**Quadcopter frame kit, 500 size class**

**Who and why**
- For hobby pilots who fit their own motors, electronics and battery and hang a camera underneath.
- Sold online as an unassembled kit, 20,000 a year. Broken parcels and crash damage drive returns.

**Size, mass and parcel**
- Assembled: within 425 × 425 × 225 mm, at most 500 g.
- No piece longer than 280 mm. The packed kit survives a 1 m drop.

**Must fit**
- Motors with M3 bases of 16 × 19 and 19 × 25 mm; 254 mm propellers, at least 60 mm apart.
- A flight controller with M3 holes on a 45 mm square, changed with the arms left on.
- Camera gimbals made for two 10 mm rods at 60 mm centres.
- A 3 or 4 cell pack, 16.8 V at most, feeding four 20 A speed controllers.

**Loads and use**
- 15 N thrust per rotor, at up to 13,000 rpm. Nothing may shake loose.
- A 0.5 kg pack at 3 g: 15 N.
- A 1.8 kg craft landing on one side at 3 g: 53 N.
- The pack shifts at least 50 mm by hand, without tools, to balance a 300 g camera at the other end.
- At least 130 mm of height for the camera below its mount.
- Stands on a 15° slope. Used outdoors on damp grass.

**Repair**
- The owner replaces one arm or one leg with hand tools, undoing no more than six screws.

# The design

**What the brief asks of the structure**

Heights here are taken with the frame lying on its motor pads, legs up. "Belly" is the side that faces the ground in flight.

- Reach: propellers 60 mm apart need 314 mm between neighbouring rotors, or 222 mm from the centre. The 425 mm outline allows 272 mm with a 20.1 mm pad radius. I take 242.5 mm: rotors 343 mm apart, discs 89 mm apart.
- Thrust: 15 N × (242.5 − 64) mm = 2.7 N m at the arm's outer screws.
- Landing: 53 N on one side, taken at the very end of the ground contact as the worst place.
- Balance: 300 g hung 86 mm from the centre needs the 0.5 kg pack 0.3 × 86 / 0.5 = 52 mm out on the other side.

**Choosing the layout**

| Choice | Taken | Alternative | Why it loses |
|---|---|---|---|
| Frame | Four arms screwed between two plates | One-piece cross | Even at the smallest reach it is over 350 mm square, against 280 mm for a piece; one crash scraps it |
| Arm | One moulding with its motor pad | Tube with clamp and motor mount | Three pieces per arm, and a joint that can twist |
| Landing gear | Two T-shaped legs on the centre | A post under each motor | A landing on one side puts 26.5 N on each of two posts: 4.7 N m in each arm root, 1.8 times the flight load |
| Power | Bottom plate is the power board | Separate board | Another piece in the bay that the controller needs |
| Pack setting | Clips that slide with friction | Clamp screws | Needs a tool, or a knob on each clip that can shake loose |

**Arms and the box they close**

Each arm root is a spacer 19.3 mm high between the plates. Two screws enter from the bottom plate and three from the top plate. The apex screw sits 29.5 mm inboard of the others; if it alone resists the thrust moment it sees 2.68 / 0.0295 = 91 N. Brass inserts are moulded in, so repairs don't wear threads in nylon.

The arm is an open truss with ribs 1 to 1.5 mm thick, moulded round a 4 × 150 mm carbon rod. The rod does not shrink, so it holds the arm's length. Two slots in the spine remain where the rod was supported in the mould. At the inner one the moment is 15 × 140.5 = 2,110 N mm; if the rod carried all of it, the stress would be 2,110 / 6.28 = 336 MPa, against the 1,000 MPa and more that pultruded carbon bears in bending.

Arm and pad rise 5.5° in flight. The pad shares the tilt, which costs 0.5% of thrust (1 − cos 5.5°). Its 4 mm web has oval holes for both motor bases. A 13.4 mm wide tunnel between the root posts passes the speed controller's leads.

**Legs that stand on a slope and clear a camera**

Each leg runs 167.5 mm to the skid's axis and splays 17.5°. That leaves 151 mm between the rails and the ground, and puts the skids 186 mm apart. With all the mass at pad height, 202 mm up, the craft tips sideways at atan(92.9 / 202) = 25°. Vertical legs on the same feet would tip at 12°.

The leg tube is 16 mm outside with a 13 mm bore. A landing on the end of a foam sleeve, 113 mm from the leg, gives 53 × 113 = 6.0 N m fore and aft. At the cross-screw hole, where a second moment of about 1,390 mm⁴ remains, that is 5,990 × 8 / 1,390 = 34 MPa before the hole's stress concentration. The splay turns part of the load into twist: 53 × sin 17.5° × 0.113 = 1.8 N m at the tee. A pinch screw and a key in a notch of the tube resist it.

The socket's cross screw draws the tube into its seat. A forked tongue inside the bore limits the squeeze to about 0.2 mm; whether the tube bears that at its cross hole is still to be worked out.

The legs' clamp screws and their nuts are stainless steel, as the arm screws are, because blackened steel can rust in wet grass.

**Rails and a pack that balances the camera**

Two 10 mm rails at 60 mm centres run through rubber-lined hangers. They are shifted 21 mm toward the pack, which leaves 35.7 mm beyond the hangers at the camera end. The tray's brackets straddle the far hangers, which stop them at both ends of a 58 mm travel. The pack's centre runs from 36 to 94 mm off the frame's centre, so 52 mm is in range.

A rail that creeps out of its grommets in flight drops the camera or the pack on whoever is below. So two M2.5 screws cross each rail, one on each side of its camera-end hanger, and stop it within 1.3 mm either way. They lie level, where bending loads the holes least. They are run up only until they touch, because the rail's wall is 1 mm thick; thread locker holds them. The outer screw and its nut take 3.5 + 2.9 = 6.4 mm of the 35.7 mm, which leaves 29.3 mm for the gimbal. Clamps up to 22 mm long still hang the camera at 86 mm.

Each clip is moulded at 9.8 mm for the 10 mm rail, and that grip holds the setting. It must resist 15 N in a 3 g jolt, which is to be tested. Where the clips drag harder than the grommets hold, the stop screws hold the rails.

**Pieces and processes at 20,000 kits a year**

| Piece | Material | Process | What it asks of the shape |
|---|---|---|---|
| Bottom plate | FR4 | Etched, drilled, routed | Flat, 1.6 mm |
| Top plate | FR4 | Drilled, routed | Flat, 1.6 mm |
| Arm (4) | PA6-GF30 | Moulded over rod and inserts | Draft, openings to both sides, rod supports |
| Hanger (4) | PA6-GF30 | Moulded along the eye | One slide for the foot |
| Tray bracket (2) | PA6-GF30 | Moulded | One slide for the pilot holes |
| Battery tray | Phenolic laminate | Routed | 2 mm sheet |
| Leg socket (2) | PA6-GF30 | Moulded over inserts | Parted through the cup, two slides |
| Leg tube (2) | PPS-GF40 | Sawn, drilled, notched | Hole and notch in one set-up, so they line up |
| Tee (2) | PA6-GF30 | Moulded | Parted in the plane of both tubes, three slides |

The volume carries a mould for each PA6-GF30 piece. Rods, rails and skid tubes are bought in carbon fibre, cut to length, the rails also drilled for their stop screws. Grommets, foam sleeves, rubber caps, inserts, standoffs and screws are also bought.

**Power and the controller bay**

The pack's lead is soldered to the bottom plate, which feeds a pair of pads at each arm. The kit contains no cables. There is no fuse or switch; the pack's plug disconnects it.

The controller is screwed to 8 mm standoffs on the bench. That stack, about 12 mm high, slides in through the 13.6 mm between the arms' forks and the bottom plate, and is fixed from the belly. The rails edge over those four screws, so they need a flat 5.5 mm spanner.

**Assembly and repair**

1. Screw both sockets and the standoffs to the bottom plate.
2. Thread rails, hangers, brackets and tray together on the bench, with the grommets wetted, and fit the rails' stop screws, then screw the hangers down.
3. Fit the arms, then the top plate.
4. Build each leg with its skid, push it into its socket and fit the cross screw.

Five screws release an arm; one releases a leg. Moving the motor to a new arm takes its own four screws as well. That leaves two of the six for a root that carries 2.7 N m, so I ask the buyer: may an arm with its motor take nine screws, or is a root that holds on two worth a new design and its tests? The model has the root on five. Holes in the top plate reach the sockets' inner screws. M2.5 threads take thread locker; the thread-forming screws lock in the nylon.

**Check against the brief**

| Target | Verdict |
|---|---|
| 425 × 425 × 225 mm | Met: 383 × 383 × 202 mm |
| 500 g | Not shown: 459 g is specified, but the pieces must be added up and a first kit weighed |
| Longest piece 280 mm | Met: 250 mm |
| 1 m parcel drop | To be tested |
| Motor bases; propeller gap 60 mm | Met: both patterns; 89 mm at pad height, less a few millimetres for the tilt |
| Controller changed with arms on | Met for a 12 mm stack in 13.6 mm. The standoffs leave 5.6 mm for the board and what stands on it; controllers on sale must be checked against that |
| Gimbal rods | 10 mm at 60 mm centres fits; whether a gimbal's clamps find room on the 29.3 mm that the rail stops leave is still to be checked |
| 16.8 V, four 20 A feeds | Open: the copper's width and thickness must be worked out for 80 A, then its heating tested |
| 15 N thrust | To be tested; rod stress worked above |
| 13,000 rpm, nothing loose | To be tested |
| Pack at 3 g | To be tested, clip grip above all |
| 53 N landing | Open: the stress at the leg's cross hole, with its concentration, must be set against the tube's strength, and the stress in the bottom plate worked out; then to be tested, at a skid's end |
| Pack shift 50 mm; 300 g camera | Met: 58 mm; balance at 52 mm |
| Camera height 130 mm | Met: 151 mm |
| 15° slope | Met: 25° sideways, 22° fore and aft with the pack fully out and no camera, atan((113 − 31) / 202) |
| Damp grass | To be tested |
| Six screws per repair | Leg met: one. Arm missed: five, and the motor's four make nine; put to the buyer |

Weak spots, of which I accept the first and the last:
- Without a camera the pack still sits 36 mm off centre, and the motors must trim 0.5 × 9.81 × 0.036 = 0.18 N m.
- The 1.6 mm bottom plate flexes between socket and arms in a hard landing. This stays open: the stress in the board and its copper must be worked out before release, and the board thickened if it is too high.
- Skids have no end stops, so the builder sets their positions by hand.

design.py (build123d, millimetres) builds the pieces and their assembly, and ends with product, the parts list, where each made piece names the folder of its shop programs. Its other words: bodies: what moves as one, the first standing still; joins: how the copies of a body hold; joints: a tree, each at 0 in the pose drawn; holds_by: the pair that keeps a setting, or hand, or load; stops: copies that meet at the end of a range; cables: drawn only; order: each copy with the way it comes from, and how far; show: about six seconds of the product at work; carries: the load of its use; yearly: how many are made in a year; spec: the ratings, loads, sizes and flows of such a product; tools: tool points with their payload. Part 1 of 2:

FILE: design.py
"""Quadcopter frame kit, lying on its motor pads with the skids up."Belly" is the side that is lowest in flight."""
from functools import cache
from math import cos, pi, radians, sin, tan

from build123d import *


# Frame
REACH = 242.5  # centre to rotor axis
ARM_ANGLES = (45, 135, 225, 315)
SIDES = (0, 180)  # the left leg is the right one turned half round
BOARD_T = 1.6
BELLY_Z = 32.2  # outer face of the bottom plate
POST_Z = BELLY_Z - BOARD_T  # inner face of the bottom plate
DECK_Z = 11.3  # inner face of the top plate
DRAFT, FINE_DRAFT, LEAD_IN, PIN_LEAD_IN = 1.0, 0.6, 0.4, 0.3

# Fasteners
SCREW_D, SCREW_PITCH, SCREW_HOLE = 2.5, 0.45, 2.7
HEAD_D, HEAD_H, KEY_AF, HEAD_SEAT_D, SEAT_DEPTH = 4.5, 2.5, 2.0, 5.2, 6.0
NUT_AF, NUT_H, NUT_POCKET_AF = 5.0, 2.0, 5.2
FORMING_PITCH, PILOT_D, PILOT_RUN_ON = 0.9, 2.1, 0.6  # screws that form their own thread in nylon, which locks them
PAN_D, PAN_H, CSK_D = 4.4, 1.9, 4.7  # their pan and countersunk heads
# Brass inserts stand in the moulds on pins, flush with the plate's seat. The nylon fills their knurl against turning and their groove against pulling.
INSERT_D, INSERT_L, FOOT_INSERT_L = 3.5, 5.0, 4.0
INSERT_GROOVE_D, INSERT_GROOVE_W, INSERT_COLLAR, INSERT_PIN_D = 3.0, 1.0, 0.5, 2.0
INSERT_SCREW_L, FORMING_SCREW_L, LUG_SCREW_L, NECK_SCREW_L, CROSS_SCREW_L = 6, 8, 10, 16, 22
M3_D, M3_PITCH, M3_HOLE, M3_AF, M3_HEAD_H, M3_SCREW_L = 3.0, 0.5, 3.2, 5.5, 2.0, 6
# The buyer's controller is screwed to the standoffs on the bench (M3 x 5), slid in from the side, and fixed from the belly: its stack of 12 passes the 13.6 over the forks.
STANDOFF_L = 8.0  # tapped through

# Arm: x runs outward from the frame's centre
RISE = 5.5  # arm and pad rise toward the tip in flight, and so fall toward it as drawn
PAD_R, PAD_UNDER, PAD_OVER, PAD_WEB_T = 20.1, 1.3, 3.9, 4.0  # under and over the parting plane
PAD_Z = PAD_UNDER * cos(radians(RISE)) + PAD_R * sin(radians(RISE))
PAD_PLANE = Plane(Pos(REACH, 0, PAD_Z) * Rot(0, RISE, 0))
PAD_DRAFT = RISE + DRAFT
PAD_RECESS_R, PAD_WINDOW_R, PAD_SPOKE_W, PAD_BORE, PAD_CORNER_R = 17.8, 16.4, 8.8, 10.4, 1.6
MOTOR_HOLE = (3.7, 3.3)  # cored along the draw, and oval so that an M3 square to the pad keeps 0.3 of play
MOTOR_PAIRS = ((16, 45), (25, 45), (19, -45))  # M3 pairs of the 16 x 19 and 19 x 25 motor bases: spacing and direction
ROOT_PARTING_Z, PARTING_LAND = 15.0, 0.5
# Rows: x, half width; belly side: half width, height at the edge, at the spine; motor side: the same
ROOT_ROWS = [(59, 19.2, 13.9, 31.2, 31.6, 19.0, 10.0, 9.6), (67.5, 19.2, 13.9, 31.2, 31.6, 19.0, 10.0, 9.6)]
RAMP_ROWS = [ROOT_ROWS[-1], (71.5, 18.6, 14.8, 26.4, 26.8, 18.4, 10.5, 9.5), (76, 17.8, 15.4, 23.5, 23.9, 17.6, 11.2, 9.3), (80, 17.0, 15.6, 22.1, 22.5, 16.8, 11.8, 9.2)]
BEAM_ROWS = [RAMP_ROWS[-1], (100, 14.3, 13.8, 20.1, 20.6, 14.1, 13.3, 8.3), (120, 12.7, 12.4, 17.8, 18.6, 12.5, 13.3, 7.4),
             (140, 12.0, 11.7, 15.2, 16.7, 11.8, 11.6, 6.5), (160, 11.5, 11.3, 12.8, 14.8, 11.3, 9.9, 5.6), (180, 11.4, 11.2, 10.5, 12.8, 11.2, 8.1, 4.7),
             (197, 11.8, 11.6, 8.8, 11.0, 11.6, 6.5, 4.0), (214, 12.7, 12.5, 7.3, 9.2, 12.5, 4.8, 3.2)]
NECK_ROWS = [BEAM_ROWS[-1], (219.5, 13.1, 12.8, 7.0, 8.6, 12.9, 4.1, 3.1), (225, 13.8, 13.4, 8.2, 8.8, 13.6, 3.2, 2.8),
             (230.5, 15.7, 15.2, 9.3, 9.8, 15.5, 2.6, 2.2), (236, 17.4, 16.9, 9.0, 9.5, 17.2, 2.1, 1.7)]
CHEVRON, CHEVRON_H, CHEVRON_RUN = ((217.0, 3.0), (224.5, 10.5), (229.0, 10.5)), 2.5, (6.0, 1.0)  # the pad's rim runs out onto the neck as a bevelled vee
ROOT_BACK_X, SCREW_X, APEX_X = 60.2, 64.0, 34.5
POST_Y, DECK_Y = 10.4, 15.2  # inserts toward the bottom plate and toward the top plate
FORK_TIP_X, FORK_TIP_Y, FORK_Y, FORK_TOP_Z, FORK_BAR = 31.0, 4.2, 18.8, 17.0, 3.8
FORK_WINDOW_X = 38.0
DECK_EDGE_X, NUB_X, NUB_W, DECK_PLAY = 67.6, 71.0, 6.0, 0.3  # recess for the top plate
TUNNEL_W, TUNNEL_Z = 13.4, 22.7  # way for the speed controller's leads, between the posts
ROOT_CORE_Z, ROOT_CORE_SIZE, POST_CORE_D, DECK_CORE_Z = 13.5, (3.6, 13.0), 2.7, 21.0  # coring of the root
RIB_T, WINDOW_R, WINDOW_APEX_R = 0.9, 1.1, 2.6
SPINE_Y, RAIL_INSET, BRACE_RUN = 3.4, 0.6, 7.0  # centre lines of the ribs
CROSS_RIBS = (68.0, 76.0, 90.0, 102.0, 113.5)
TRUSS_NODES = (124.5, 143.5, 162.5, 182.0, 201.5, 222.0)
BLIND_POCKET_Z, CORE_PIN_D = 21.0, 2.0
CORE_PINS = ((70.2, 12.0, 25.4), (221.5, 4.6, 7.4), (223.0, 8.8, 7.2))  # tips of the pins that core thick places
ROD_D, ROD_L, ROD_SLOPE = 4.0, 150.0, 4.0
ROD_END = (219.5, 0, 5.9)
ROD_PLACE = Pos(*ROD_END) * Rot(0, ROD_SLOPE - 90, 0)
ROD_CRADLES, CRADLE_SIZE, ROD_STOP_SIZE, ROD_PIN_D = (102.0, 182.0), (2.0, 5.8), (2.6, 3.0), 2.0
EJECTOR_X, EJECTOR_D = 116.5, 3.6

# Bottom plate, pad side up
PLATE_X, PLATE_CORNER_Y, EAR_X, EAR_ROOT_Y, EAR_Y, TAB_X, TAB_Y = 59.0, 39.0, 40.0, 58.0, 69.5, 28.2, 98.0
PLATE_CORNER_R, TAB_CORNER_R = 2.0, 5.0
WINDOW_Y, WINDOW_SIZE, WINDOW_CORNER_R = 45.3, (20.5, 11.5), 2.8
TAB_SLOT_X, TAB_SLOT_END, SIDE_SLOT, MID_SLOT = 17.0, 93.0, (37.0, 4.2), (34.0, 3.2)
TIE_SLOT, TIE_SLOT_Y, TIE_SLOT_X = (11.0, 1.5), 22.6, 15.5
SPARE_HOLE_Y, SPARE_SQUARE, CONTROLLER_SQUARE = 31.0, 36.5, 45.0  # the buyer's power module or controller: M3 on a 45 square
SIDE_HOLE_X, SIDE_HOLE_D = 44.5, 14.0
PACK_PAD_Y, PACK_PLUS, PACK_MINUS = 5.0, (24.0, 7.0), (18.0, 7.0)  # the battery lead's pads lie side by side in the middle, clear of screws and landing loads
FEED_PADS, SPARE_PADS, FEED_PAD_D = ((26.5, 40.0), (26.5, 47.5)), ((44.0, 29.5), (44.0, 36.8)), 5.5  # plus and minus at each arm

# Top plate
DECK_CORNER_Y, DECK_WAIST = 17.4, 48.5
DECK_WINDOW, DECK_WINDOW_R = ((37.4, 3.8), (60.0, 17.6)), 3.2
STRAP_SLOT_Y, STRAP_SLOT_HALF, STRAP_SLOT_W, STRAP_SLOT_BOW = 42.0, 12.0, 6.4, 1.2
DECK_SLOT_Y, DECK_SLOT = 24.5, (23.0, 2.6)
DECK_PORT_X, DECK_PORT = 13.5, (13.5, 30.0)
KEY_HOLE = 5.5  # passes a foot screw on its driver

# Rails and hangers: the standard gimbal mount, 10 mm rails at 60 mm centres
TUBE_D, TUBE_BORE, TUBE_CHAMFER = 10.0, 8.0, 0.4
RAIL_X, RAIL_H, RAIL_L, RAIL_SHIFT = 30.0, 13.0, 250.0, 21.0
RAIL_Z = BELLY_Z + RAIL_H
HANGER_Y, HANGER_T, HANGER_FOOT_W, HANGER_R, HANGER_EYE = 65.3, 6.0, 19.6, 8.4, 11.8
HANGER_KNEE, HANGER_SHOULDER = (9.5, 9.0), 14  # where the flank bends in, and the angle at which it meets the eye
HANGER_SCREW_X, HANGER_PILOT_L = 6.5, FORMING_SCREW_L - BOARD_T + PILOT_RUN_ON
SPIGOT_D, SPIGOT_H, SPIGOT_HOLE, SPIGOT_CORE_D, SPIGOT_CORE_Z = 4.0, 1.4, 4.2, 2.2, 5.5
GROMMET_BORE, GROMMET_LIP_D, GROMMET_LIP_T = 10.4, 13.2, 1.0
BEAD_BORE, BEAD_LAND, BEAD_W = 9.3, 0.6, 2.0  # a bead in the grommet's bore grips the rail, which goes in with a drop of soapy water
STOP_ROOM = 3.5  # from each face of the camera-end hanger to a screw across the rail, which stops the rail there
RAIL_STOP_Y = [-HANGER_Y + s * (HANGER_T / 2 + STOP_ROOM) for s in (1, -1)]

# Battery tray
TRAY_Y, TRAY_TOP_Z, TRAY_T = 89.5, 78.5, 2.0
TRAY_L, TRAY_W, TRAY_WAIST_W, TRAY_WAIST_L, TRAY_SHOULDER, TRAY_CORNER_R, TRAY_BLEND_R = 99.0, 39.5, 34.0, 48.0, 4.0, 5.0, 2.0
TRAY_SLOT_X, TRAY_SLOT = 11.4, (42.0, 3.2)
TRAY_SCREW_X, BRACKET_Y = 9.5, 35.0
BRACKET_T, BRACKET_H, BRACKET_PILOT_L = 6.0, TRAY_TOP_Z - TRAY_T - RAIL_Z, FORMING_SCREW_L - TRAY_T + PILOT_RUN_ON
BRACKET_BAR, BRACKET_BAR_SLOT = 7.6, (12.0, 3.0)  # deep enough to bury the tray's screws, and cored between them
BRACKET_OUTER, BRACKET_INNER = ((RAIL_X + 1.5, 5.0), (13.5, BRACKET_H)), ((RAIL_X - 4.9, -4.2), (9.9, BRACKET_H - BRACKET_BAR))
BRACKET_CORNER_R = 1.4
BRACKET_WINDOW = ((RAIL_X - 2.1, 6.6), (16.2, 23.6), (13.4, 22.0), (RAIL_X - 6.7, 4.2))
CLIP_BORE, CLIP_WALL, CLIP_ENDS = 9.8, 1.8, (42, 280)  # as moulded: the rail springs the jaws open by 0.2; the inner jaw hooks right round it
TRAY_OUT = HANGER_Y - HANGER_T / 2 - (TRAY_Y - BRACKET_Y + BRACKET_T / 2)
TRAY_IN = HANGER_Y + HANGER_T / 2 - (TRAY_Y + BRACKET_Y - BRACKET_T / 2)

# Landing gear
LEG_D = 16.0
LEG_BORE = 13.0  # a wall that bears the socket's pinch in a knock
LEG_X, SPLAY, LEG_SPAN = 42.5, 17.5, 167.5  # foot of the leg's axis on the plate, with the cup 0.9 clear of the rail, and its length to the skid
LEG_AXIS = Rot(0, SPLAY, 0)
FLANGE_T, FLANGE_X, FLANGE_PITCH, FLANGE_LOBE_R = FOOT_INSERT_L, 43.0, (25.0, 27.0), 3.3
FLANGE_WAIST, FLANGE_SCOOP_R = 12.2, 11.0
DOWEL_D, DOWEL_TIP_D, DOWEL_HOLE = 2.8, 1.8, 3.0  # two pins under the flange locate it; they taper so that they draw along the leg
CUP_D, CUP_H, CUP_FLOOR, CUP_RELIEF_D, CUP_FILLET, RIM_R = 19.8, 20.5, 4.5, 12.0, 2.0, 0.6
SEAT_ROOM = 0.3  # the seat has the tube's size across, where the leg tilts, and is longer toward the nut
# The cross screw's head bears on the cup. Its nut lies in a window and draws the tube into the seat, which swells a loose one across until it is tight.
CROSS_AT, CROSS_SEAT_Y, CROSS_WINDOW_Y = 13.5, 9.4, -6.8
TONGUE_H, TONGUE_T, TONGUE_GAP, TONGUE_PLAY = 17.0, 1.4, 2.9, 0.2  # a fork in the tube's bore, astride the screw, stops that squeeze before it splits the tube
TEE_L, TEE_D, TEE_END_D, TEE_MID_L, TEE_CUP_D, TEE_FLOOR, TEE_MOUTH = 40.0, 13.8, 13.2, 20.0, 19.4, 12.0, 26.5
TEE_SLIT, TEE_NECK_D, TEE_SHOULDER_Z, TEE_SHOULDER_R = 1.5, 13.0, -11.5, 10.0
# The tee's seats are oval, so that the jaws bear on the skid's flanks and the leg leaves them room to close. Sizes: along the screws, and square to them.
SKID_SEAT, LEG_SEAT = (TUBE_D - 0.05, TUBE_D + 0.3), (LEG_D + 0.2, LEG_D)
NECK_SCREW_Z, NECK_HEAD_X, NECK_NUT_X = -8.0, 7.6, -4.7
LUG_Y, LUG_Z, LUG_SEAT_X = -11.2, -22.0, 3.2  # the leg's pinch screw, close to the tube, with head and nut sunk in the lugs
LUG_TIP, LUG_FOOT, LUG_RISE, LUG_CORNER_R = (4.2, -15.4), (8.6, -3.8), 9.0, 3.5  # the lugs' flanks run out into the cup, whose wall is then pulled and not bent
NOTCH_W, NOTCH_L = 4.0, 7.0  # a key in the tee lies in a notch of the leg, and sets the skid fore and aft
KEY_Y, KEY_H, KEY_PLAY = 5.5, 3.0, 0.1
LEG_L = LEG_SPAN - CUP_FLOOR - TEE_FLOOR
SKID_L = 248.0
SLEEVE_L, SLEEVE_D, SLEEVE_BORE, SLEEVE_RIBS, GROOVE_W, GROOVE_DEPTH, SLEEVE_EDGE_R = 93.0, 19.6, 9.0, 6, 2.0, 1.6, 1.0
CAP_D, CAP_BORE, CAP_L, CAP_END_T, CAP_EDGE_R = 12.8, 9.5, 13.0, 2.0, 3.0

UP = (Align.CENTER, Align.CENTER, Align.MIN)
DOWN = (Align.CENTER, Align.CENTER, Align.MAX)
FLIP = Rot(0, 180, 0)
ALONG_Y = Rot(-90, 0, 0)


def both_sides(half):
    """An outline from its points on the +y side."""
    return [*((x, -y) for x, y in half), *reversed(half)]


def four_corners(quarter):
    """An outline from its points in the first quadrant."""
    half = [*quarter, *((-x, y) for x, y in reversed(quarter))]
    return [*half, *((-x, -y) for x, y in half)]


def on_arms(*spots):
    """Where spots of an arm lie in the frame, for all four arms."""
    return [tuple(Vector(x, y).rotate(Axis.Z, a))[:2] for a in ARM_ANGLES for x, y in spots]


POST_SPOTS = [(SCREW_X, POST_Y), (SCREW_X, -POST_Y)]
DECK_SPOTS = [(SCREW_X, DECK_Y), (SCREW_X, -DECK_Y), (APEX_X, 0)]
POST_INSERTS = [Pos(x, y, POST_Z) for x, y in POST_SPOTS]
DECK_INSERTS = [Pos(x, y, DECK_Z) * FLIP for x, y in DECK_SPOTS]
HANGER_SPOTS = four_corners([(RAIL_X, HANGER_Y)])
HANGER_SCREW_SPOTS = [(x + s * HANGER_SCREW_X, y) for x, y in HANGER_SPOTS for s in (1, -1)]
FLANGE_SPOTS = [(FLANGE_X - LEG_X + x, y) for x, y in four_corners([(FLANGE_PITCH[0] / 2, FLANGE_PITCH[1] / 2)])]
FOOT_INSERTS = [Pos(x, y, 0) * FLIP for x, y in FLANGE_SPOTS]
FLANGE_SCREW_SPOTS = [(s * (LEG_X + x), y) for s in (1, -1) for x, y in FLANGE_SPOTS]
DOWEL_SPOTS = [(FLANGE_X - LEG_X + s * FLANGE_PITCH[0] / 2, 0) for s in (1, -1)]
DOWEL_HOLE_SPOTS = [(s * (LEG_X + x), y) for s in (1, -1) for x, y in DOWEL_SPOTS]
CONTROLLER_SPOTS = four_corners([(CONTROLLER_SQUARE / 2, CONTROLLER_SQUARE / 2)])
TRAY_SCREW_SPOTS = four_corners([(TRAY_SCREW_X, BRACKET_Y)])


def parting_z(x):
    """The arm's parting: level at the root, then the plane of the pad."""
    return min(ROOT_PARTING_Z, PAD_Z + (REACH - x) * tan(radians(RISE)))


def rod_z(x):
    return ROD_END[2] + (ROD_END[0] - x) * tan(radians(ROD_SLOPE))


def arm_section(x, w, belly_w, belly_edge, belly_spine, motor_w, motor_edge, motor_spine):
    """A lens: two crowned faces between narrow flanks."""
    flank = [(motor_w, motor_edge), (w, parting_z(x) - PARTING_LAND), (w, parting_z(x) + PARTING_LAND), (belly_w, belly_edge)]
    with BuildSketch(Plane.YZ.offset(x)) as section:
        with BuildLine():
            Polyline(flank)
            Spline((belly_w, belly_edge), (0, belly_spine), (-belly_w, belly_edge))
            Polyline([(-y, z) for y, z in reversed(flank)])
            Spline((-motor_w, motor_edge), (0, motor_spine), (motor_w, motor_edge))
        make_face()
    return section.sketch.face()


def chevron_section(depth):
    """The vee on the neck, at a depth under the pad's rim."""
    back, out = (run * depth / CHEVRON_H for run in CHEVRON_RUN)
    with BuildSketch(PAD_PLANE.offset(PAD_OVER - depth)) as section:
        Polygon(*both_sides([(x - REACH - back, y + out) for x, y in CHEVRON]), align=None)
    return section.sketch.face()


def rail_y(x):
    """Centre line of the arm's edge rib."""
    rows = RAMP_ROWS + BEAM_ROWS[1:] + NECK_ROWS[1:]
    a, b = next((a, b) for a, b in zip(rows, rows[1:]) if x <= b[0])
    return a[2] + (b[2] - a[2]) * (x - a[0]) / (b[0] - a[0]) - RAIL_INSET


def truss_cell(corners, broad_apex=False):
    """The opening between three ribs, on both sides of the spine."""
    with BuildSketch() as cell:
        Polygon(*corners, align=None)
        offset(amount=-RIB_T / 2, kind=Kind.INTERSECTION)
        if broad_apex:
            fillet(cell.vertices().sort_by(Axis.Y)[1:], WINDOW_R)
            fillet(cell.vertices().sort_by(Axis.Y)[0], WINDOW_APEX_R)
        else:
            fillet(cell.vertices(), WINDOW_R)
        mirror(about=Plane.XZ)
    return cell.sketch


def truss_windows():
    """Braced bays at the root, then a Warren truss out to the pad."""
    rail, spine = (lambda x: (x, rail_y(x))), (lambda x, deeper=0: (x, SPINE_Y - deeper))
    a, b, c, d, e = CROSS_RIBS
    first = TRUSS_NODES[0]
    # One cell in the first bay, then two in each, either side of a diagonal
    cells = [(spine(a - 1), spine(b), rail(b)), (spine(b), spine(c - 2), (b, rail_y(b) - 2)), (spine(c, 1.6), rail(c), (b - 1.5, rail_y(b) + 0.5)),
             (spine(c, 1.6), rail(d), rail(c)), (spine(c + 2), spine(d), rail(d)), (spine(d), spine(e - 2), rail(d)),
             (spine(e, 1.6), rail(e), rail(d)), (spine(e, 1.6), rail(first), rail(e))]
    cells += [(spine(x - BRACE_RUN), spine(x + BRACE_RUN), rail(x)) for x in TRUSS_NODES[:-1]]
    with BuildSketch() as windows:
        for corners in cells:
            add(truss_cell(corners))
        for x0, x1 in zip(TRUSS_NODES, TRUSS_NODES[1:]):
            add(truss_cell((spine((x0 + x1) / 2, 2.0), rail(x1), rail(x0)), broad_apex=True))
    return windows.sketch


@cache
def arm_body():
    """The arm's skin: root posts, beam, motor pad and the fork that carries the top plate."""
    with BuildPart() as body:
        for rows in (ROOT_ROWS, RAMP_ROWS, BEAM_ROWS, NECK_ROWS):
            loft([arm_section(*row) for row in rows])
        with BuildSketch(PAD_PLANE) as pad:
            Circle(PAD_R)
        extrude(pad.sketch, PAD_OVER + 1, taper=PAD_DRAFT)
        extrude(pad.sketch, -PAD_UNDER - 1, taper=PAD_DRAFT)
        loft([chevron_section(depth) for depth in (CHEVRON_H, -0.2)])
        # Flat faces: the seats of both plates, the back of the posts, both sides of the pad
        lean = (BELLY_Z - ROOT_PARTING_Z) * tan(radians(DRAFT))
        on_pad = lambda x, z: tuple(PAD_PLANE.from_local_coords((x - REACH, 0, z)))[::2]
        with BuildSketch(Plane.XZ.offset(PAD_R + 1)):
            Polygon((FORK_TIP_X, 0), (DECK_EDGE_X + DECK_PLAY + 0.2, 0), (DECK_EDGE_X + DECK_PLAY, DECK_Z), (ROOT_BACK_X, DECK_Z), (ROOT_BACK_X, FORK_TOP_Z),
                    (ROOT_BACK_X + lean, POST_Z), (RAMP_ROWS[-1][0], POST_Z), (RAMP_ROWS[-1][0], BELLY_Z + 1), (FORK_TIP_X, BELLY_Z + 1), align=None)
            Polygon(on_pad(NECK_ROWS[0][0], PAD_OVER), on_pad(REACH + 25, PAD_OVER), on_pad(REACH + 25, 10), on_pad(NECK_ROWS[0][0], 10), align=None)
            Polygon(on_pad(ROD_END[0] - 5, -5), on_pad(REACH + 25, -5), on_pad(REACH + 25, -PAD_UNDER), on_pad(NECK_ROWS[2][0], -PAD_UNDER), align=None)
        extrude(amount=2 * (PAD_R + 1), dir=(0, 1, 0), mode=Mode.SUBTRACT)
        with BuildSketch(Plane.XY.offset(ROOT_PARTING_Z)) as fork:
            Polygon(*both_sides([(FORK_TIP_X, FORK_TIP_Y), (ROOT_BACK_X + 0.6, FORK_Y)]), align=None)
            fillet(fork.vertices().group_by(Axis.X)[0], 1)
        extrude(fork.sketch, FORK_TOP_Z - ROOT_PARTING_Z, taper=DRAFT)
        extrude(fork.sketch, DECK_Z - ROOT_PARTING_Z, taper=DRAFT)
    return body.part


@cache
def insert_body(length):
    """An insert before it is bored, from z = 0 downward: a collar and a straight knurl of 12 teeth each side of a groove."""
    with BuildPart() as body:
        Cylinder(INSERT_GROOVE_D / 2, length, align=DOWN)
        with BuildSketch():
            for angle in (0, 30):
                RegularPolygon(INSERT_D / 2 - 0.02, 6, rotation=angle)
        extrude(amount=(INSERT_GROOVE_W - length) / 2)
        Cylinder(INSERT_D / 2, INSERT_COLLAR, align=DOWN)
        mirror(about=Plane.XY.offset(-length / 2))
    return body.part


@cache
def arm_openings():
    """All that opens toward the belly, in groups: truss, pad, root, and the cradles that held the rod in the mould."""
    with BuildPart() as truss:
        with BuildSketch(Plane.XY.offset(BELLY_Z)):
            add(truss_windows())
        extrude(amount=-BELLY_Z, taper=FINE_DRAFT)
    web = PAD_PLANE.offset(PAD_WEB_T - PAD_UNDER)
    with BuildPart() as pad:
        with BuildSketch(PAD_PLANE.offset(PAD_OVER + 1)):
            Circle(PAD_RECESS_R)
        extrude(amount=PAD_WEB_T - PAD_UNDER - PAD_OVER - 1, taper=PAD_DRAFT)
        with BuildSketch(web) as windows:
            Circle(PAD_WINDOW_R)
            for angle in (45, -45):
                Rectangle(2 * PAD_R, PAD_SPOKE_W, rotation=angle, mode=Mode.SUBTRACT)
            fillet(windows.vertices(), PAD_CORNER_R)
            Circle(PAD_BORE / 2)
        extrude(amount=-PAD_WEB_T - 1, taper=PAD_DRAFT)
        with BuildSketch():
            for spacing, angle in MOTOR_PAIRS:
                with Locations([tuple(web.from_local_coords(Vector(s * spacing / 2, 0, -PAD_WEB_T / 2).rotate(Axis.Z, angle)))[:2] for s in (1, -1)]):
                    SlotOverall(*MOTOR_HOLE)
        extrude(amount=PAD_Z + PAD_OVER + 1)
    with BuildPart() as root:
        with BuildSketch(Plane.XY.offset(FORK_TOP_Z + 0.1)) as fork_window:
            Polygon(*both_sides([(FORK_WINDOW_X, FORK_TIP_Y - 0.6), (ROOT_BACK_X - 0.3, FORK_Y - FORK_BAR - 0.8)]), align=None)
            fillet(fork_window.vertices(), 1.2)
        extrude(amount=DECK_Z - FORK_TOP_Z - 1, taper=DRAFT)
        with BuildSketch(Plane.XY.offset(TUNNEL_Z)):
            with Locations((ROOT_ROWS[0][0] - 2, 0)):
                Rectangle(RAMP_ROWS[-1][0] - ROOT_ROWS[0][0] + 5, TUNNEL_W, align=(Align.MIN, Align.CENTER))
        extrude(amount=BELLY_Z - TUNNEL_Z, taper=-DRAFT)
        with BuildSketch(Plane.XY.offset(TUNNEL_Z)):
            with Locations((SCREW_X, 0)):
                RectangleRounded(*ROOT_CORE_SIZE, 1)
        extrude(amount=ROOT_CORE_Z - TUNNEL_Z, taper=DRAFT)
        with Locations((APEX_X, 0, DECK_Z + INSERT_L)):
            Cylinder(POST_CORE_D / 2, FORK_TOP_Z - DECK_Z, align=UP)
    with BuildPart() as cradles:
        for x, size in (*((x, CRADLE_SIZE) for x in ROD_CRADLES), (ROD_END[0] + 1, ROD_STOP_SIZE)):
            with BuildSketch(Plane.XY.offset(rod_z(x) + 0.8)):
                with Locations((x, 0)):
                    Rectangle(*size)
            extrude(amount=8, taper=-DRAFT)
        with Locations(PAD_PLANE * Pos(EJECTOR_X - REACH, 0, PAD_OVER - 0.7)):
            Cylinder(EJECTOR_D / 2, 2, align=UP)
    return truss.part, pad.part, root.part, cradles.part


@cache
def arm_pockets():
    """All that opens toward the motor side: the pins through and behind the inserts, the notch for the top plate's nub, blind truss cells and the pins under the rod."""
    a, b = CROSS_RIBS[:2]
    with BuildPart() as pockets:
        with Locations([(x, y, DECK_Z) for x, y in DECK_SPOTS[:2]]):
            Cylinder(INSERT_PIN_D / 2, DECK_CORE_Z - DECK_Z, align=UP)
        with BuildSketch(Plane.XY.offset(POST_Z - INSERT_L)):
            with Locations(POST_SPOTS):
                Circle(POST_CORE_D / 2)
        extrude(amount=DECK_Z - 1 - POST_Z + INSERT_L, taper=-FINE_DRAFT)
        with BuildSketch(Plane.XY.offset(DECK_Z)):
            with Locations((DECK_EDGE_X, 0)):
                Rectangle(2 * (NUB_X + DECK_PLAY - DECK_EDGE_X), NUB_W + 2 * DECK_PLAY)
        extrude(amount=-4, taper=-DRAFT)
        with BuildSketch(Plane.XY.offset(BLIND_POCKET_Z)):
            add(truss_cell(((a + 0.8, SPINE_Y + 4.6), (b - 0.4, rail_y(b) + 1.4), (a + 0.8, rail_y(b) + 1.4))))
        extrude(amount=DECK_Z - 4 - BLIND_POCKET_Z, taper=-FINE_DRAFT)
        for x, y, z in CORE_PINS:
            with BuildSketch(Plane.XY.offset(z)):
                with Locations((x, y), (x, -y)):
                    Circle(CORE_PIN_D / 2)
            extrude(amount=-z, taper=-FINE_DRAFT)
        with Locations([(x, 0, rod_z(x) - 1) for x in ROD_CRADLES]):
            Cylinder(ROD_PIN_D / 2, 7, align=DOWN)
    return pockets.part


def make_arm_rod():
    with BuildPart() as rod:
        Cylinder(ROD_D / 2, ROD_L, align=UP)
    return rod.part


def make_arm():
    with BuildPart() as arm:
        add(arm_body())
        for cut in (*arm_openings(), arm_pockets(), ROD_PLACE * make_arm_rod()):
            add(cut, mode=Mode.SUBTRACT)
        with Locations(POST_INSERTS + DECK_INSERTS):
            add(insert_body(INSERT_L), mode=Mode.SUBTRACT)
    return arm.part


def make_bottom_plate():
    """The power board, pad side up."""
    with BuildPart() as plate:
        with BuildSketch() as outline:
            Polygon(*four_corners([(PLATE_X, PLATE_CORNER_Y), (EAR_X, EAR_ROOT_Y), (EAR_X, EAR_Y), (TAB_X, EAR_Y), (TAB_X, TAB_Y)]), align=None)
            fillet([v for v in outline.vertices() if abs(v.Y) < EAR_Y + 1], PLATE_CORNER_R)
            fillet([v for v in outline.vertices() if abs(v.Y) > TAB_Y - 1], TAB_CORNER_R)
        extrude(amount=BOARD_T)
        with BuildSketch():
            with GridLocations(0, 2 * WINDOW_Y, 1, 2):
                RectangleRounded(*WINDOW_SIZE, WINDOW_CORNER_R)
            with GridLocations(2 * TAB_SLOT_X, 2 * TAB_SLOT_END - SIDE_SLOT[0], 2, 2):
                SlotOverall(*SIDE_SLOT, rotation=90)
            with GridLocations(0, 2 * TAB_SLOT_END - MID_SLOT[0], 1, 2):
                SlotOverall(*MID_SLOT, rotation=90)
            with GridLocations(0, 2 * TIE_SLOT_Y, 1, 2):
                SlotOverall(*TIE_SLOT)
            with GridLocations(2 * TIE_SLOT_X, 0, 2, 1):
                SlotOverall(*TIE_SLOT, rotation=90)
            with Locations((SIDE_HOLE_X, 0)):
                Circle(SIDE_HOLE_D / 2)
        extrude(amount=BOARD_T, mode=Mode.SUBTRACT)
        with Locations(on_arms(*POST_SPOTS) + HANGER_SCREW_SPOTS + FLANGE_SCREW_SPOTS):
            Hole(SCREW_HOLE / 2)
        with Locations(HANGER_SPOTS):
            Hole(SPIGOT_HOLE / 2)
        with Locations(DOWEL_HOLE_SPOTS):
            Hole(DOWEL_HOLE / 2)
        with Locations(CONTROLLER_SPOTS + four_corners([(SPARE_SQUARE / 2, SPARE_SQUARE / 2)]) + [(0, SPARE_HOLE_Y), (0, -SPARE_HOLE_Y)]):
            Hole(M3_HOLE / 2)
    return plate.part


def make_top_plate():
    """The flight controller's deck: four waisted sides between the arm seats."""
    (x, y), (nub, half) = (DECK_EDGE_X, DECK_CORNER_Y), (NUB_X, NUB_W / 2)
    turned = lambda angle, *points: [tuple(Vector(*p).rotate(Axis.Z, angle))[:2] for p in points]
    with BuildPart() as plate:
        with BuildSketch() as outline:
            with BuildLine():
                for angle in ARM_ANGLES:
                    seat = turned(angle, (x, -y), (x, -half), (nub, -half), (nub, half), (x, half), (x, y))
                    Polyline(seat)
                    ThreePointArc(seat[-1], *turned(angle + 45, (DECK_WAIST, 0)), *turned(angle + 90, (x, -y)))
            make_face()
            fillet(outline.vertices(), 1)
        extrude(amount=BOARD_T)
        with BuildSketch() as window:
            Polygon(*both_sides(DECK_WINDOW), align=None)
            fillet(window.vertices(), DECK_WINDOW_R)
        with BuildSketch():
            with PolarLocations(0, len(ARM_ANGLES), ARM_ANGLES[0]):
                add(window.sketch)
            for s in (1, -1):
                ends = STRAP_SLOT_Y + STRAP_SLOT_BOW
                SlotArc(Edge.make_three_point_arc((-STRAP_SLOT_HALF, s * ends), (0, s * STRAP_SLOT_Y), (STRAP_SLOT_HALF, s * ends)), STRAP_SLOT_W)
            with GridLocations(0, 2 * DECK_SLOT_Y, 1, 2):
                SlotOverall(*DECK_SLOT, rotation=90)
            with Locations((DECK_PORT_X, 0)):
                RectangleRounded(*DECK_PORT, WINDOW_CORNER_R)
        extrude(amount=BOARD_T, mode=Mode.SUBTRACT)
        with Locations(on_arms(*DECK_SPOTS)):
            Hole(SCREW_HOLE / 2)
        # Key holes over the sockets' inner screws, so that a socket is changed with the frame closed
        with Locations([(x, y) for x, y in FLANGE_SCREW_SPOTS if abs(x) < DECK_WAIST]):
            Hole(KEY_HOLE / 2)
    return plate.part


def tube(d, bore, length, bevel=0.0):
    with BuildPart() as piece:
        Cylinder(d / 2, length, align=UP)
        if bevel:
            chamfer(piece.edges().filter_by(GeomType.CIRCLE), bevel)
        Hole(bore / 2)
    return piece.part


def make_rail():
    """Drilled across for its two stop screws."""
    with BuildPart() as rail:
        add(tube(TUBE_D, TUBE_BORE, RAIL_L, TUBE_CHAMFER))
        with Locations([Pos(0, 0, y - RAIL_SHIFT + RAIL_L / 2) * Rot(0, 90, 0) for y in RAIL_STOP_Y]):
            Hole(SCREW_HOLE / 2)
    return rail.part


def make_skid_tube():
    return tube(TUBE_D, TUBE_BORE, SKID_L, TUBE_CHAMFER)


def make_leg_tube():
    """The cross hole at the socket's end lies in line with the notch at the tee's."""
    with BuildPart() as leg:
        add(tube(LEG_D, LEG_BORE, LEG_L))
        with Locations(Plane.XZ * Pos(0, CROSS_AT - CUP_FLOOR)):
            Hole(SCREW_HOLE / 2)
        with BuildSketch(Plane.XZ):
            with Locations((0, LEG_L)):
                SlotOverall(2 * NOTCH_L, NOTCH_W, rotation=90)
        extrude(amount=-LEG_D, mode=Mode.SUBTRACT)
    return leg.part


def pilot_hole(depth):
    """From z = 0 downward, with a lead-in."""
    with BuildPart() as hole:
        with BuildSketch(Plane.XZ):
            Polygon((0, -depth), (PILOT_D / 2, -depth), (PILOT_D / 2, -LEAD_IN), (SCREW_HOLE / 2, 0), (0, 0), align=None)
        revolve()
    return hole.part


def make_hanger():
    """An eye on a foot; the foot stands on z = 0 and the eye looks along y."""
    with BuildPart() as hanger:
        with BuildSketch(Plane.XZ):
            with BuildLine():
                eye = CenterArc((0, RAIL_H), HANGER_R, HANGER_SHOULDER, 180 - 2 * HANGER_SHOULDER)
                Polyline(eye @ 1, (-HANGER_KNEE[0], HANGER_KNEE[1]), (-HANGER_FOOT_W / 2, -1), (HANGER_FOOT_W / 2, -1), HANGER_KNEE, eye @ 0)
            make_face()
            with Locations((0, RAIL_H)):
                Circle(HANGER_EYE / 2, mode=Mode.SUBTRACT)
        extrude(amount=HANGER_T / 2, both=True, taper=DRAFT)
        # A flat foot, and a seat for each lip of the grommet
        split(bisect_by=Plane.XY, keep=Keep.TOP)
        for side in SIDES:
            with Locations(Rot(0, 0, side) * Plane.XZ.offset(HANGER_T / 2).location * Pos(0, RAIL_H)):
                Cylinder(GROMMET_LIP_D / 2, GROMMET_LIP_T, align=DOWN, mode=Mode.SUBTRACT)
        with Locations((0, 0, -SPIGOT_H)):
            Cylinder(SPIGOT_D / 2, SPIGOT_H + 1, align=UP)
            chamfer(hanger.edges().sort_by(Axis.Z)[0], PIN_LEAD_IN)
            Cylinder(SPIGOT_CORE_D / 2, SPIGOT_H + SPIGOT_CORE_Z, align=UP, mode=Mode.SUBTRACT)
        with Locations([Pos(s * HANGER_SCREW_X, 0, 0) * FLIP for s in (1, -1)]):
            add(pilot_hole(HANGER_PILOT_L), mode=Mode.SUBTRACT)
    return hanger.part


def make_grommet():
    """Hidden in the hanger's eye but for its lips; the bore leaves the bead room to spread."""
    bore, waist, lip, end, neck = GROMMET_BORE / 2, HANGER_EYE / 2, GROMMET_LIP_D / 2, HANGER_T / 2, HANGER_T / 2 - GROMMET_LIP_T
    with BuildPart() as grommet:
        with BuildSketch(Plane.XZ):
            Polygon(*both_sides([(BEAD_BORE / 2, BEAD_LAND / 2), (bore, BEAD_W / 2), (bore, end - PIN_LEAD_IN), (bore + PIN_LEAD_IN, end),
                                 (lip, end), (lip, neck), (waist, neck)]), align=None)
        revolve()
    return grommet.part


def make_bracket():
    """A bridge with two slotted legs, each ending in an open clip; the rails' axes lie in z = 0."""
    with BuildPart() as bracket:
        with BuildSketch(Plane.XZ) as profile:
            Polygon((0, BRACKET_H), (0, BRACKET_H - BRACKET_BAR), *reversed(BRACKET_INNER), (RAIL_X, 0), *BRACKET_OUTER, align=None)
            fillet(profile.vertices().sort_by_distance((*BRACKET_INNER[1], 0))[0], BRACKET_CORNER_R)
            with Locations((RAIL_X, 0)):
                Circle(CLIP_BORE / 2, mode=Mode.SUBTRACT)
            with BuildLine(mode=Mode.PRIVATE) as clip:
                CenterArc((RAIL_X, 0), CLIP_BORE / 2 + CLIP_WALL / 2, CLIP_ENDS[0], CLIP_ENDS[1] - CLIP_ENDS[0])
            SlotArc(clip.wire(), CLIP_WALL)
            fillet(profile.vertices().sort_by_distance((BRACKET_OUTER[0][0] - 1, CLIP_BORE / 2 + CLIP_WALL, 0))[0], BRACKET_CORNER_R)
            with BuildSketch(mode=Mode.SUBTRACT) as window:
                Polygon(*BRACKET_WINDOW, align=None)
                fillet(window.vertices(), BRACKET_CORNER_R)
            mirror(about=Plane.YZ)
            with Locations((0, BRACKET_H - BRACKET_BAR / 2)):
                SlotOverall(*BRACKET_BAR_SLOT, mode=Mode.SUBTRACT)
        extrude(amount=BRACKET_T / 2, both=True, taper=FINE_DRAFT)
        # A lead-in for the rail at both faces of each clip
        with Locations([Rot(0, 0, side) * Pos(s * RAIL_X, BRACKET_T / 2, 0) * ALONG_Y for side in SIDES for s in (1, -1)]):
            Cone(CLIP_BORE / 2 - LEAD_IN, CLIP_BORE / 2 + LEAD_IN, 2 * LEAD_IN, align=DOWN, mode=Mode.SUBTRACT)
        with Locations([(s * TRAY_SCREW_X, 0, BRACKET_H) for s in (1, -1)]):
            add(pilot_hole(BRACKET_PILOT_L), mode=Mode.SUBTRACT)
    return bracket.part


def make_tray():
    """A waisted plate with two strap slots; its top face is z = 0."""
    with BuildPart() as tray:
        with BuildSketch() as outline:
            Polygon(*four_corners([(TRAY_WAIST_W / 2, TRAY_WAIST_L / 2), (TRAY_W / 2, TRAY_WAIST_L / 2 + TRAY_SHOULDER), (TRAY_W / 2, TRAY_L / 2)]), align=None)
            fillet([v for v in outline.vertices() if abs(v.Y) < BRACKET_Y], TRAY_BLEND_R)
            fillet([v for v in outline.vertices() if abs(v.Y) > BRACKET_Y], TRAY_CORNER_R)
            with GridLocations(2 * TRAY_SLOT_X, 0, 2, 1):
                SlotOverall(*TRAY_SLOT, rotation=90, mode=Mode.SUBTRACT)
        extrude(amount=-TRAY_T)
        with Locations(TRAY_SCREW_SPOTS):
            CounterSinkHole(SCREW_HOLE / 2, CSK_D / 2, counter_sink_angle=90)
    return tray.part


def screw_way(head, nut):
    """Along z: the head's seat from z = head upward, a clearance hole, and the nut's pocket from z = nut downward."""
    with BuildPart() as seats:
        with Locations((0, 0, head)):
            Cylinder(HEAD_SEAT_D / 2, SEAT_DEPTH, align=UP)
            Cylinder(SCREW_HOLE / 2, head - nut, align=DOWN)
        with BuildSketch(Plane.XY.offset(nut)):
            RegularPolygon(NUT_POCKET_AF / 2, 6, major_radius=False)
        extrude(amount=-SEAT_DEPTH, taper=-DRAFT)
    return seats.part


CROSS_PLACE = LEG_AXIS * Pos(0, 0, CROSS_AT) * Rot(-90, 0, 0)
NECK_PLACE = Pos(0, 0, NECK_SCREW_Z) * Rot(0, -90, 0) * Rot(0, 0, 90)
LUG_PLACE = Pos(0, LUG_Y, LUG_Z) * Rot(0, -90, 0)


def socket_body():
    """A cup leaning out of a four-lobed flange, which is drafted both ways from y = 0."""
    (x, y), middle, slope = (p / 2 + FLANGE_LOBE_R for p in FLANGE_PITCH), FLANGE_X - LEG_X, tan(radians(FINE_DRAFT))
    ridge = FLANGE_T + (FLANGE_PITCH[1] / 2 - INSERT_D) * slope
    with BuildPart() as body:
        with BuildSketch() as flange:
            with Locations((middle, 0)):
                Polygon((x + y * slope, 0), (x, y), (-x, y), (-x - y * slope, 0), (-x, -y), (x, -y), align=None)
            with Locations([(middle, s * (FLANGE_WAIST + FLANGE_SCOOP_R)) for s in (1, -1)]):
                Circle(FLANGE_SCOOP_R, mode=Mode.SUBTRACT)
            fillet([v for v in flange.vertices() if abs(v.Y) > 1], FLANGE_LOBE_R)
        extrude(amount=ridge + 1)
        with BuildSketch(Plane.YZ):
            Polygon((-y, 0), (y, 0), (y, ridge - y * slope), (0, ridge), (-y, ridge - y * slope), align=None)
        extrude(amount=2 * x, both=True, mode=Mode.INTERSECT)
        with BuildSketch(Plane(LEG_AXIS).offset(CUP_H)):
            Circle(CUP_D / 2)
        extrude(amount=-CUP_H - CUP_FLOOR)
        split(bisect_by=Plane.XY, keep=Keep.TOP)
        fillet(body.edges().filter_by(GeomType.ELLIPSE).filter_by(lambda e: abs(e.center().Z - ridge) < 1 and abs(e.center().Y) < CUP_D / 2 + 0.1), CUP_FILLET)
        fillet(body.faces().filter_by(Plane(LEG_AXIS))[0].edges(), RIM_R)
        with Locations(DOWEL_SPOTS):
            Cone(DOWEL_TIP_D / 2, DOWEL_D / 2, SPIGOT_H, align=DOWN)
    return body.part


def socket_tongue():
    """Two blades along y, whose ends follow the leg's bore."""
    r = (LEG_BORE - TONGUE_PLAY) / 2
    with BuildPart() as tongue:
        with BuildSketch(Plane.XY.offset(TONGUE_H)):
            with GridLocations(TONGUE_GAP + TONGUE_T, 0, 2, 1):
                Rectangle(TONGUE_T, LEG_D)
        extrude(amount=-TONGUE_H - CUP_FLOOR, taper=-FINE_DRAFT)
        with BuildSketch(Plane.XZ):
            Polygon((0, -CUP_FLOOR), (r, -CUP_FLOOR), (r, TONGUE_H - 2 * LEAD_IN), (r - LEAD_IN, TONGUE_H), (0, TONGUE_H), align=None)
        revolve(mode=Mode.INTERSECT)
    return tongue.part


def socket_bore():
    """The parallel seat of the 16 mm leg tube with its lead-in and its shoulder, and the relief under that, round the tongue."""
    with BuildPart() as core:
        with BuildSketch(Plane.XY.offset(CUP_H - LEAD_IN)) as seat:
            with Locations((0, -SEAT_ROOM / 2)):
                SlotOverall(LEG_D + SEAT_ROOM, LEG_D, rotation=90)
        extrude(seat.sketch, CUP_FLOOR + LEAD_IN - CUP_H)
        extrude(seat.sketch, 2 * LEAD_IN, taper=-45)
        Cone(CUP_RELIEF_D / 2 - 0.2, CUP_RELIEF_D / 2, 2 * CUP_FLOOR)
        add(socket_tongue(), mode=Mode.SUBTRACT)
    return LEG_AXIS * core.part


def make_leg_socket():
    with BuildPart() as socket:
        add(socket_body())
        add(socket_bore(), mode=Mode.SUBTRACT)
        add(CROSS_PLACE * screw_way(CROSS_SEAT_Y, CROSS_WINDOW_Y), mode=Mode.SUBTRACT)
        with Locations(FOOT_INSERTS):
            add(insert_body(FOOT_INSERT_L), mode=Mode.SUBTRACT)
    return socket.part


def tee_slit(depth):
    """Half of the slit, from the tee's middle out along +y; it widens for draft."""
    mouth = TEE_SLIT / 2 + TEE_L * tan(radians(FINE_DRAFT))
    with BuildPart() as slit:
        with BuildSketch():
            Polygon((TEE_SLIT / 2, 0), (mouth, TEE_L), (-mouth, TEE_L), (-TEE_SLIT / 2, 0), align=None)
        extrude(amount=-depth)
    return slit.part


def tee_lugs():
    """Both lugs as one block, before the slit."""
    top = LUG_Z + LUG_RISE / 2
    with BuildPart() as lugs:
        with BuildSketch(Plane.YZ) as side:
            Polygon((0, -TEE_MOUTH - 1), (0, top + LUG_RISE), (LUG_TIP[1], top - 1), (LUG_TIP[1], -TEE_MOUTH - 1), align=None)
            fillet(side.vertices().group_by(Axis.X)[0], LUG_CORNER_R)
        extrude(amount=TEE_CUP_D / 2, both=True, taper=DRAFT)
        with BuildSketch(Plane.XY.offset(-TEE_MOUTH)):
            x, y = LUG_TIP
            Polygon((x - 1, y - 2), LUG_FOOT, (-LUG_FOOT[0], LUG_FOOT[1]), (1 - x, y - 2), align=None)
        extrude(amount=TEE_MOUTH, mode=Mode.INTERSECT)
    return lugs.part


def tee_seat(size, depth):
    """An oval seat from z = 0 downward, with a lead-in."""
    with BuildPart() as seat:
        with BuildSketch(Plane.XY.offset(-LEAD_IN)) as oval:
            SlotOverall(max(size), min(size), rotation=0 if size[0] > size[1] else 90)
        extrude(oval.sketch, LEAD_IN - depth)
        extrude(oval.sketch, LEAD_IN, taper=-45)
    return seat.part


def skid_seat():
    """Half of the 10 mm skid's seat, from the tee's middle out along +y; its room lies away from the leg."""
    return Pos(0, TEE_L / 2, (SKID_SEAT[1] - SKID_SEAT[0]) / 2) * ALONG_Y * tee_seat(SKID_SEAT, TEE_L / 2)


def leg_seat():
    """The 16 mm leg's seat."""
    return Pos(0, 0, -TEE_MOUTH) * FLIP * tee_seat(LEG_SEAT, TEE_MOUTH - TEE_FLOOR)


def make_tee():
    """The skid runs along y and the leg comes up from -z; one screw pinches each."""
    with BuildPart() as tee:
        with BuildSketch():
            Polygon(*both_sides([(0, TEE_L / 2), (TEE_END_D / 2, TEE_L / 2), (TEE_END_D / 2, TEE_MID_L / 2 + 0.3), (TEE_D / 2, TEE_MID_L / 2)]), align=None)
        revolve(axis=Axis.Y)
        with BuildSketch(Plane.XZ) as cup:
            Polygon((0, 0), (TEE_NECK_D / 2, 0), (TEE_CUP_D / 2, TEE_SHOULDER_Z), (TEE_CUP_D / 2, -TEE_MOUTH), (0, -TEE_MOUTH), align=None)
            fillet(cup.vertices().sort_by_distance((TEE_CUP_D / 2, TEE_SHOULDER_Z, 0))[0], TEE_SHOULDER_R)
        revolve()
        add(tee_lugs())
        for side in SIDES:
            add(skid_seat(), rotation=(0, 0, side), mode=Mode.SUBTRACT)
        add(leg_seat(), mode=Mode.SUBTRACT)
        # The key stands opposite the lugs; its round nose finds the notch
        with BuildSketch(Plane.XZ.offset(-KEY_Y)):
            with Locations((0, -TEE_FLOOR)):
                SlotOverall(2 * (NOTCH_L - LEAD_IN), NOTCH_W - KEY_PLAY, rotation=90)
                Rectangle(NOTCH_W, NOTCH_L, align=(Align.CENTER, Align.MIN), mode=Mode.SUBTRACT)
        extrude(amount=-KEY_H)
        # The slit runs the length of the skid's seat, and down the lug's side of the cup
        add(tee_slit(TEE_FLOOR), mode=Mode.SUBTRACT)
        add(tee_slit(TEE_MOUTH), rotation=(0, 0, 180), mode=Mode.SUBTRACT)
        add(NECK_PLACE * screw_way(NECK_HEAD_X, NECK_NUT_X), mode=Mode.SUBTRACT)
        add(LUG_PLACE * screw_way(LUG_SEAT_X, -LUG_SEAT_X), mode=Mode.SUBTRACT)
    return tee.part


def make_sleeve():
    """Foam, in six ribs; its bore is under the skid's size."""
    with BuildPart() as sleeve:
        with BuildSketch(Plane.XZ) as profile:
            with Locations((SLEEVE_BORE / 2, 0)):
                Rectangle((SLEEVE_D - SLEEVE_BORE) / 2, SLEEVE_L, align=Align.MIN)
            fillet(profile.vertices().group_by(Axis.X)[-1], SLEEVE_EDGE_R)
            chamfer(profile.vertices().group_by(Axis.X)[0], SLEEVE_EDGE_R)
            with Locations([(SLEEVE_D / 2, k * SLEEVE_L / SLEEVE_RIBS) for k in range(1, SLEEVE_RIBS)]):
                Rectangle(2 * GROOVE_DEPTH, GROOVE_W, mode=Mode.SUBTRACT)
        revolve()
    return sleeve.part


def make_skid_cap():
    with BuildPart() as cap:
        Cylinder(CAP_D / 2, CAP_L, align=UP)
        fillet(cap.edges().sort_by(Axis.Z)[-1], CAP_EDGE_R)
        Cylinder(CAP_BORE / 2, CAP_L - CAP_END_T, align=UP, mode=Mode.SUBTRACT)
        chamfer(cap.edges().group_by(Axis.Z)[0].sort_by(SortBy.RADIUS)[0], LEAD_IN)
    return cap.part


def make_cap_screw(length):
    with BuildPart() as screw:
        Cylinder(HEAD_D / 2, HEAD_H, align=UP)
        chamfer(screw.edges().sort_by(Axis.Z)[-1], 0.2)
        Cylinder(SCREW_D / 2, length, align=DOWN)
        with BuildSketch(Plane.XY.offset(HEAD_H)):
            RegularPolygon(KEY_AF / 2, 6, major_radius=False)
        extrude(amount=-HEAD_H / 2, mode=Mode.SUBTRACT)
    return screw.part


def make_forming_screw(countersunk):
    with BuildPart() as screw:
        if countersunk:
            Cone(SCREW_D / 2, CSK_D / 2, (CSK_D - SCREW_D) / 2, align=DOWN)
        else:
            Cylinder(PAN_D / 2, PAN_H, align=UP)
            fillet(screw.edges().sort_by(Axis.Z)[-1], PAN_H / 2)
        Cylinder(SCREW_D / 2, FORMING_SCREW_L, align=DOWN)
        with BuildSketch(screw.faces().sort_by(Axis.Z)[-1]):
            for angle in (0, 90):
                Rectangle(SCREW_D - 0.1, 0.6, rotation=angle)
        extrude(amount=-0.8, mode=Mode.SUBTRACT)
    return screw.part


def hexagon_nut(d, across_flats, height):
    with BuildPart() as nut:
        with BuildSketch():
            RegularPolygon(across_flats / 2, 6, major_radius=False)
        extrude(amount=height)
        Hole(d / 2)
    return nut.part


def make_nut():
    return hexagon_nut(SCREW_D, NUT_AF, NUT_H)


def make_standoff():
    return hexagon_nut(M3_D, M3_AF, STANDOFF_L)


def make_nylon_screw():
    with BuildPart() as screw:
        with BuildSketch():
            RegularPolygon(M3_AF / 2, 6, major_radius=False)
        extrude(amount=M3_HEAD_H)
        Cylinder(M3_D / 2, M3_SCREW_L, align=DOWN)
    return screw.part


def make_insert(length):
    with BuildPart() as insert:
        add(insert_body(length))
        Hole(SCREW_D / 2)
    return insert.part

ARMS = [Rot(0, 0, angle) for angle in ARM_ANGLES]
HANGERS = [Pos(x, y, BELLY_Z) for x, y in HANGER_SPOTS]
RAIL_STOPS = [Pos(s * RAIL_X, y, RAIL_Z) * Rot(0, s * 90, 0) for s in (1, -1) for y in RAIL_STOP_Y]  # heads outward
SOCKETS = [Rot(0, 0, side) * Pos(LEG_X, 0, BELLY_Z) for side in SIDES]
TEES = [socket * LEG_AXIS * Pos(0, 0, LEG_SPAN) for socket in SOCKETS]
SKID_ENDS = [tee * Rot(0, 0, side) * ALONG_Y for tee in TEES for side in SIDES]

if __name__ == "__main__":
    arm, arm_rod, insert, foot_insert = make_arm(), make_arm_rod(), make_insert(INSERT_L), make_insert(FOOT_INSERT_L)
    hanger, grommet, rail, bracket = make_hanger(), make_grommet(), make_rail(), make_bracket()
    leg_socket, leg_tube, tee, skid_tube, sleeve, skid_cap = make_leg_socket(), make_leg_tube(), make_tee(), make_skid_tube(), make_sleeve(), make_skid_cap()
    insert_screw, lug_screw, neck_screw, cross_screw = map(make_cap_screw, (INSERT_SCREW_L, LUG_SCREW_L, NECK_SCREW_L, CROSS_SCREW_L))
    tray_screw, hanger_screw, standoff = make_forming_screw(countersunk=True), make_forming_screw(countersunk=False), make_standoff()
    nut, nylon_screw = make_nut(), make_nylon_screw()
    assembly = Compound(children=[
        Pos(0, 0, BELLY_Z) * FLIP * make_bottom_plate(),  # Bottom plate-1
        Pos(0, 0, DECK_Z) * FLIP * make_top_plate(),  # Top plate-1
        *[place * arm for place in ARMS],  # Arm
        *[place * ROD_PLACE * arm_rod for place in ARMS],  # Arm rod
        *[place * seat * insert for place in ARMS for seat in POST_INSERTS + DECK_INSERTS],  # Insert
        *[Pos(x, y, BELLY_Z) * insert_screw for x, y in on_arms(*POST_SPOTS)],  # Arm screw
        *[Pos(x, y, DECK_Z - BOARD_T) * FLIP * insert_screw for x, y in on_arms(*DECK_SPOTS)],  # Arm screw
        *[Pos(x, y, POST_Z) * FLIP * standoff for x, y in CONTROLLER_SPOTS],  # Standoff
        *[Pos(x, y, BELLY_Z) * Rot(0, 0, 30) * nylon_screw for x, y in CONTROLLER_SPOTS],  # Nylon screw
        *[place * hanger for place in HANGERS],  # Hanger
        *[place * Pos(0, 0, RAIL_H) * ALONG_Y * grommet for place in HANGERS],  # Grommet
        *[Pos(x, y, POST_Z) * FLIP * hanger_screw for x, y in HANGER_SCREW_SPOTS],  # Hanger screw
        *[Pos(x, y, POST_Z) * FLIP * insert_screw for x, y in FLANGE_SCREW_SPOTS],  # Foot screw
        *[Pos(s * RAIL_X, RAIL_SHIFT - RAIL_L / 2, RAIL_Z) * ALONG_Y * rail for s in (1, -1)],  # Rail
        *[place * Pos(0, 0, TUBE_D / 2) * neck_screw for place in RAIL_STOPS],  # Rail stop screw
        *[place * Pos(0, 0, -TUBE_D / 2) * FLIP * nut for place in RAIL_STOPS],  # Rail stop nut
        *[Pos(0, TRAY_Y + s * BRACKET_Y, RAIL_Z) * bracket for s in (-1, 1)],  # Tray bracket
        Pos(0, TRAY_Y, TRAY_TOP_Z) * make_tray(),  # Battery tray-1
        *[Pos(x, TRAY_Y + y, TRAY_TOP_Z) * tray_screw for x, y in TRAY_SCREW_SPOTS],  # Tray screw
        *[place * leg_socket for place in SOCKETS],  # Leg socket
        *[place * seat * foot_insert for place in SOCKETS for seat in FOOT_INSERTS],  # Foot insert
        *[place * LEG_AXIS * Pos(0, 0, CUP_FLOOR) * leg_tube for place in SOCKETS],  # Leg tube
        *[place * tee for place in TEES],  # Tee
        *[place * Pos(0, -SKID_L / 2, 0) * ALONG_Y * skid_tube for place in TEES],  # Skid tube
        *[place * Pos(0, 0, TEE_L / 2) * sleeve for place in SKID_ENDS],  # Foam sleeve
        *[place * Pos(0, 0, SKID_L / 2 + CAP_END_T - CAP_L) * skid_cap for place in SKID_ENDS],  # Skid cap
        *[place * CROSS_PLACE * Pos(0, 0, CROSS_SEAT_Y) * cross_screw for place in SOCKETS],  # Cross screw
        *[place * NECK_PLACE * Pos(0, 0, NECK_HEAD_X) * neck_screw for place in TEES],  # Skid pinch screw
        *[place * LUG_PLACE * Pos(0, 0, LUG_SEAT_X) * lug_screw for place in TEES],  # Leg pinch screw
        *[place * CROSS_PLACE * Pos(0, 0, -LEG_D / 2) * FLIP * nut for place in SOCKETS],  # Clamp nut
        *[place * NECK_PLACE * Pos(0, 0, NECK_NUT_X) * FLIP * nut for place in TEES],  # Clamp nut
        *[place * LUG_PLACE * Pos(0, 0, -LUG_SEAT_X) * FLIP * nut for place in TEES],  # Clamp nut
    ])


def copies(name, first, last):
    return [f"{name}-{k}" for k in range(first, last + 1)]


def put(names, side, travel):
    return {"put": names, "from": [round(v, 4) for v in side], "travel": travel}


def way(place, sign=1):
    """The direction of a place's z axis."""
    return tuple(Plane(place).z_dir * sign)


def thread(male, d, pitch, start, end):
    return {"male": male, "d": d, "pitch": pitch, "from": start, "to": end}


def in_arm(k):
    """What is moulded into an arm."""
    return [f"Arm rod-{k}", *copies("Insert", 5 * k - 4, 5 * k)]


def in_socket(k):
    return copies("Foot insert", 4 * k - 3, 4 * k)


def moulded(name, piece, inserts):
    return {"group": name, "steps": [{"put": inserts}, put([piece], ABOVE, 20)]}


def hanger_group(k):
    return {"group": f"hanger {k}", "steps": [{"put": [f"Hanger-{k}"]}, put([f"Grommet-{k}"], FAR, 10)]}


def carrier_group():
    """Rails, hangers and tray are threaded together on the bench, each piece from the nearer end of its rail."""
    return {"group": "carrier", "steps": [
        {"put": ["Tray bracket-1"]}, put(copies("Rail", 1, 2), NEAR, 100),
        *(step for k, (x, y) in enumerate(HANGER_SPOTS, 1) for step in (hanger_group(k), put([f"@hanger {k}"], FAR if y > 0 else NEAR, 90 if y > 0 else 45))),
        *(step for k, place in enumerate(RAIL_STOPS, 1) for step in (put([f"Rail stop nut-{k}"], way(place, -1), 10), put([f"Rail stop screw-{k}"], way(place), 20))),
        put(["Tray bracket-2"], FAR, 30), put(["Battery tray-1"], ABOVE, 10), put(copies("Tray screw", 1, 4), ABOVE, 12)]}


def leg_steps(k):
    """Skid, sleeves, caps and tube go into the tee; the whole leg then goes into its socket."""
    socket, tee, ends = SOCKETS[k - 1], TEES[k - 1], (2 * k - 1, 2 * k)
    return [{"group": f"leg {k}", "steps": [
                {"put": [f"Tee-{k}"]}, put([f"Skid tube-{k}"], FAR, SKID_L), put([f"Leg tube-{k}"], way(tee, -1), 25),
                put([f"Clamp nut-{k + 2}", f"Clamp nut-{k + 4}"], way(tee * NECK_PLACE, -1), 10),
                put([f"Skid pinch screw-{k}", f"Leg pinch screw-{k}"], way(tee * NECK_PLACE), 22),
                *(put([f"Foam sleeve-{n}"], way(SKID_ENDS[n - 1]), 110) for n in ends), *(put([f"Skid cap-{n}"], way(SKID_ENDS[n - 1]), 15) for n in ends)]},
            put([f"@leg {k}"], way(tee), 25),
            put([f"Clamp nut-{k}"], way(socket * CROSS_PLACE, -1), 6), put([f"Cross screw-{k}"], way(socket * CROSS_PLACE), 25)]


def brass_insert(length):
    return {"bought": f"knurled brass insert for moulding in, M2.5 x {length:g} x {INSERT_D:g}", "material": "brass", "finish": "brass",
            "threads": [thread(False, SCREW_D, SCREW_PITCH, [0, 0, 0], [0, 0, -length])]}


def carbon(stock, section, length):
    """Carbon-fibre stock, which its maker supplies cut to length."""
    return {"bought": stock, "material": "carbon fibre", "finish": CARBON_BLACK, "grams": round(CARBON_DENSITY * section * length, 1)}
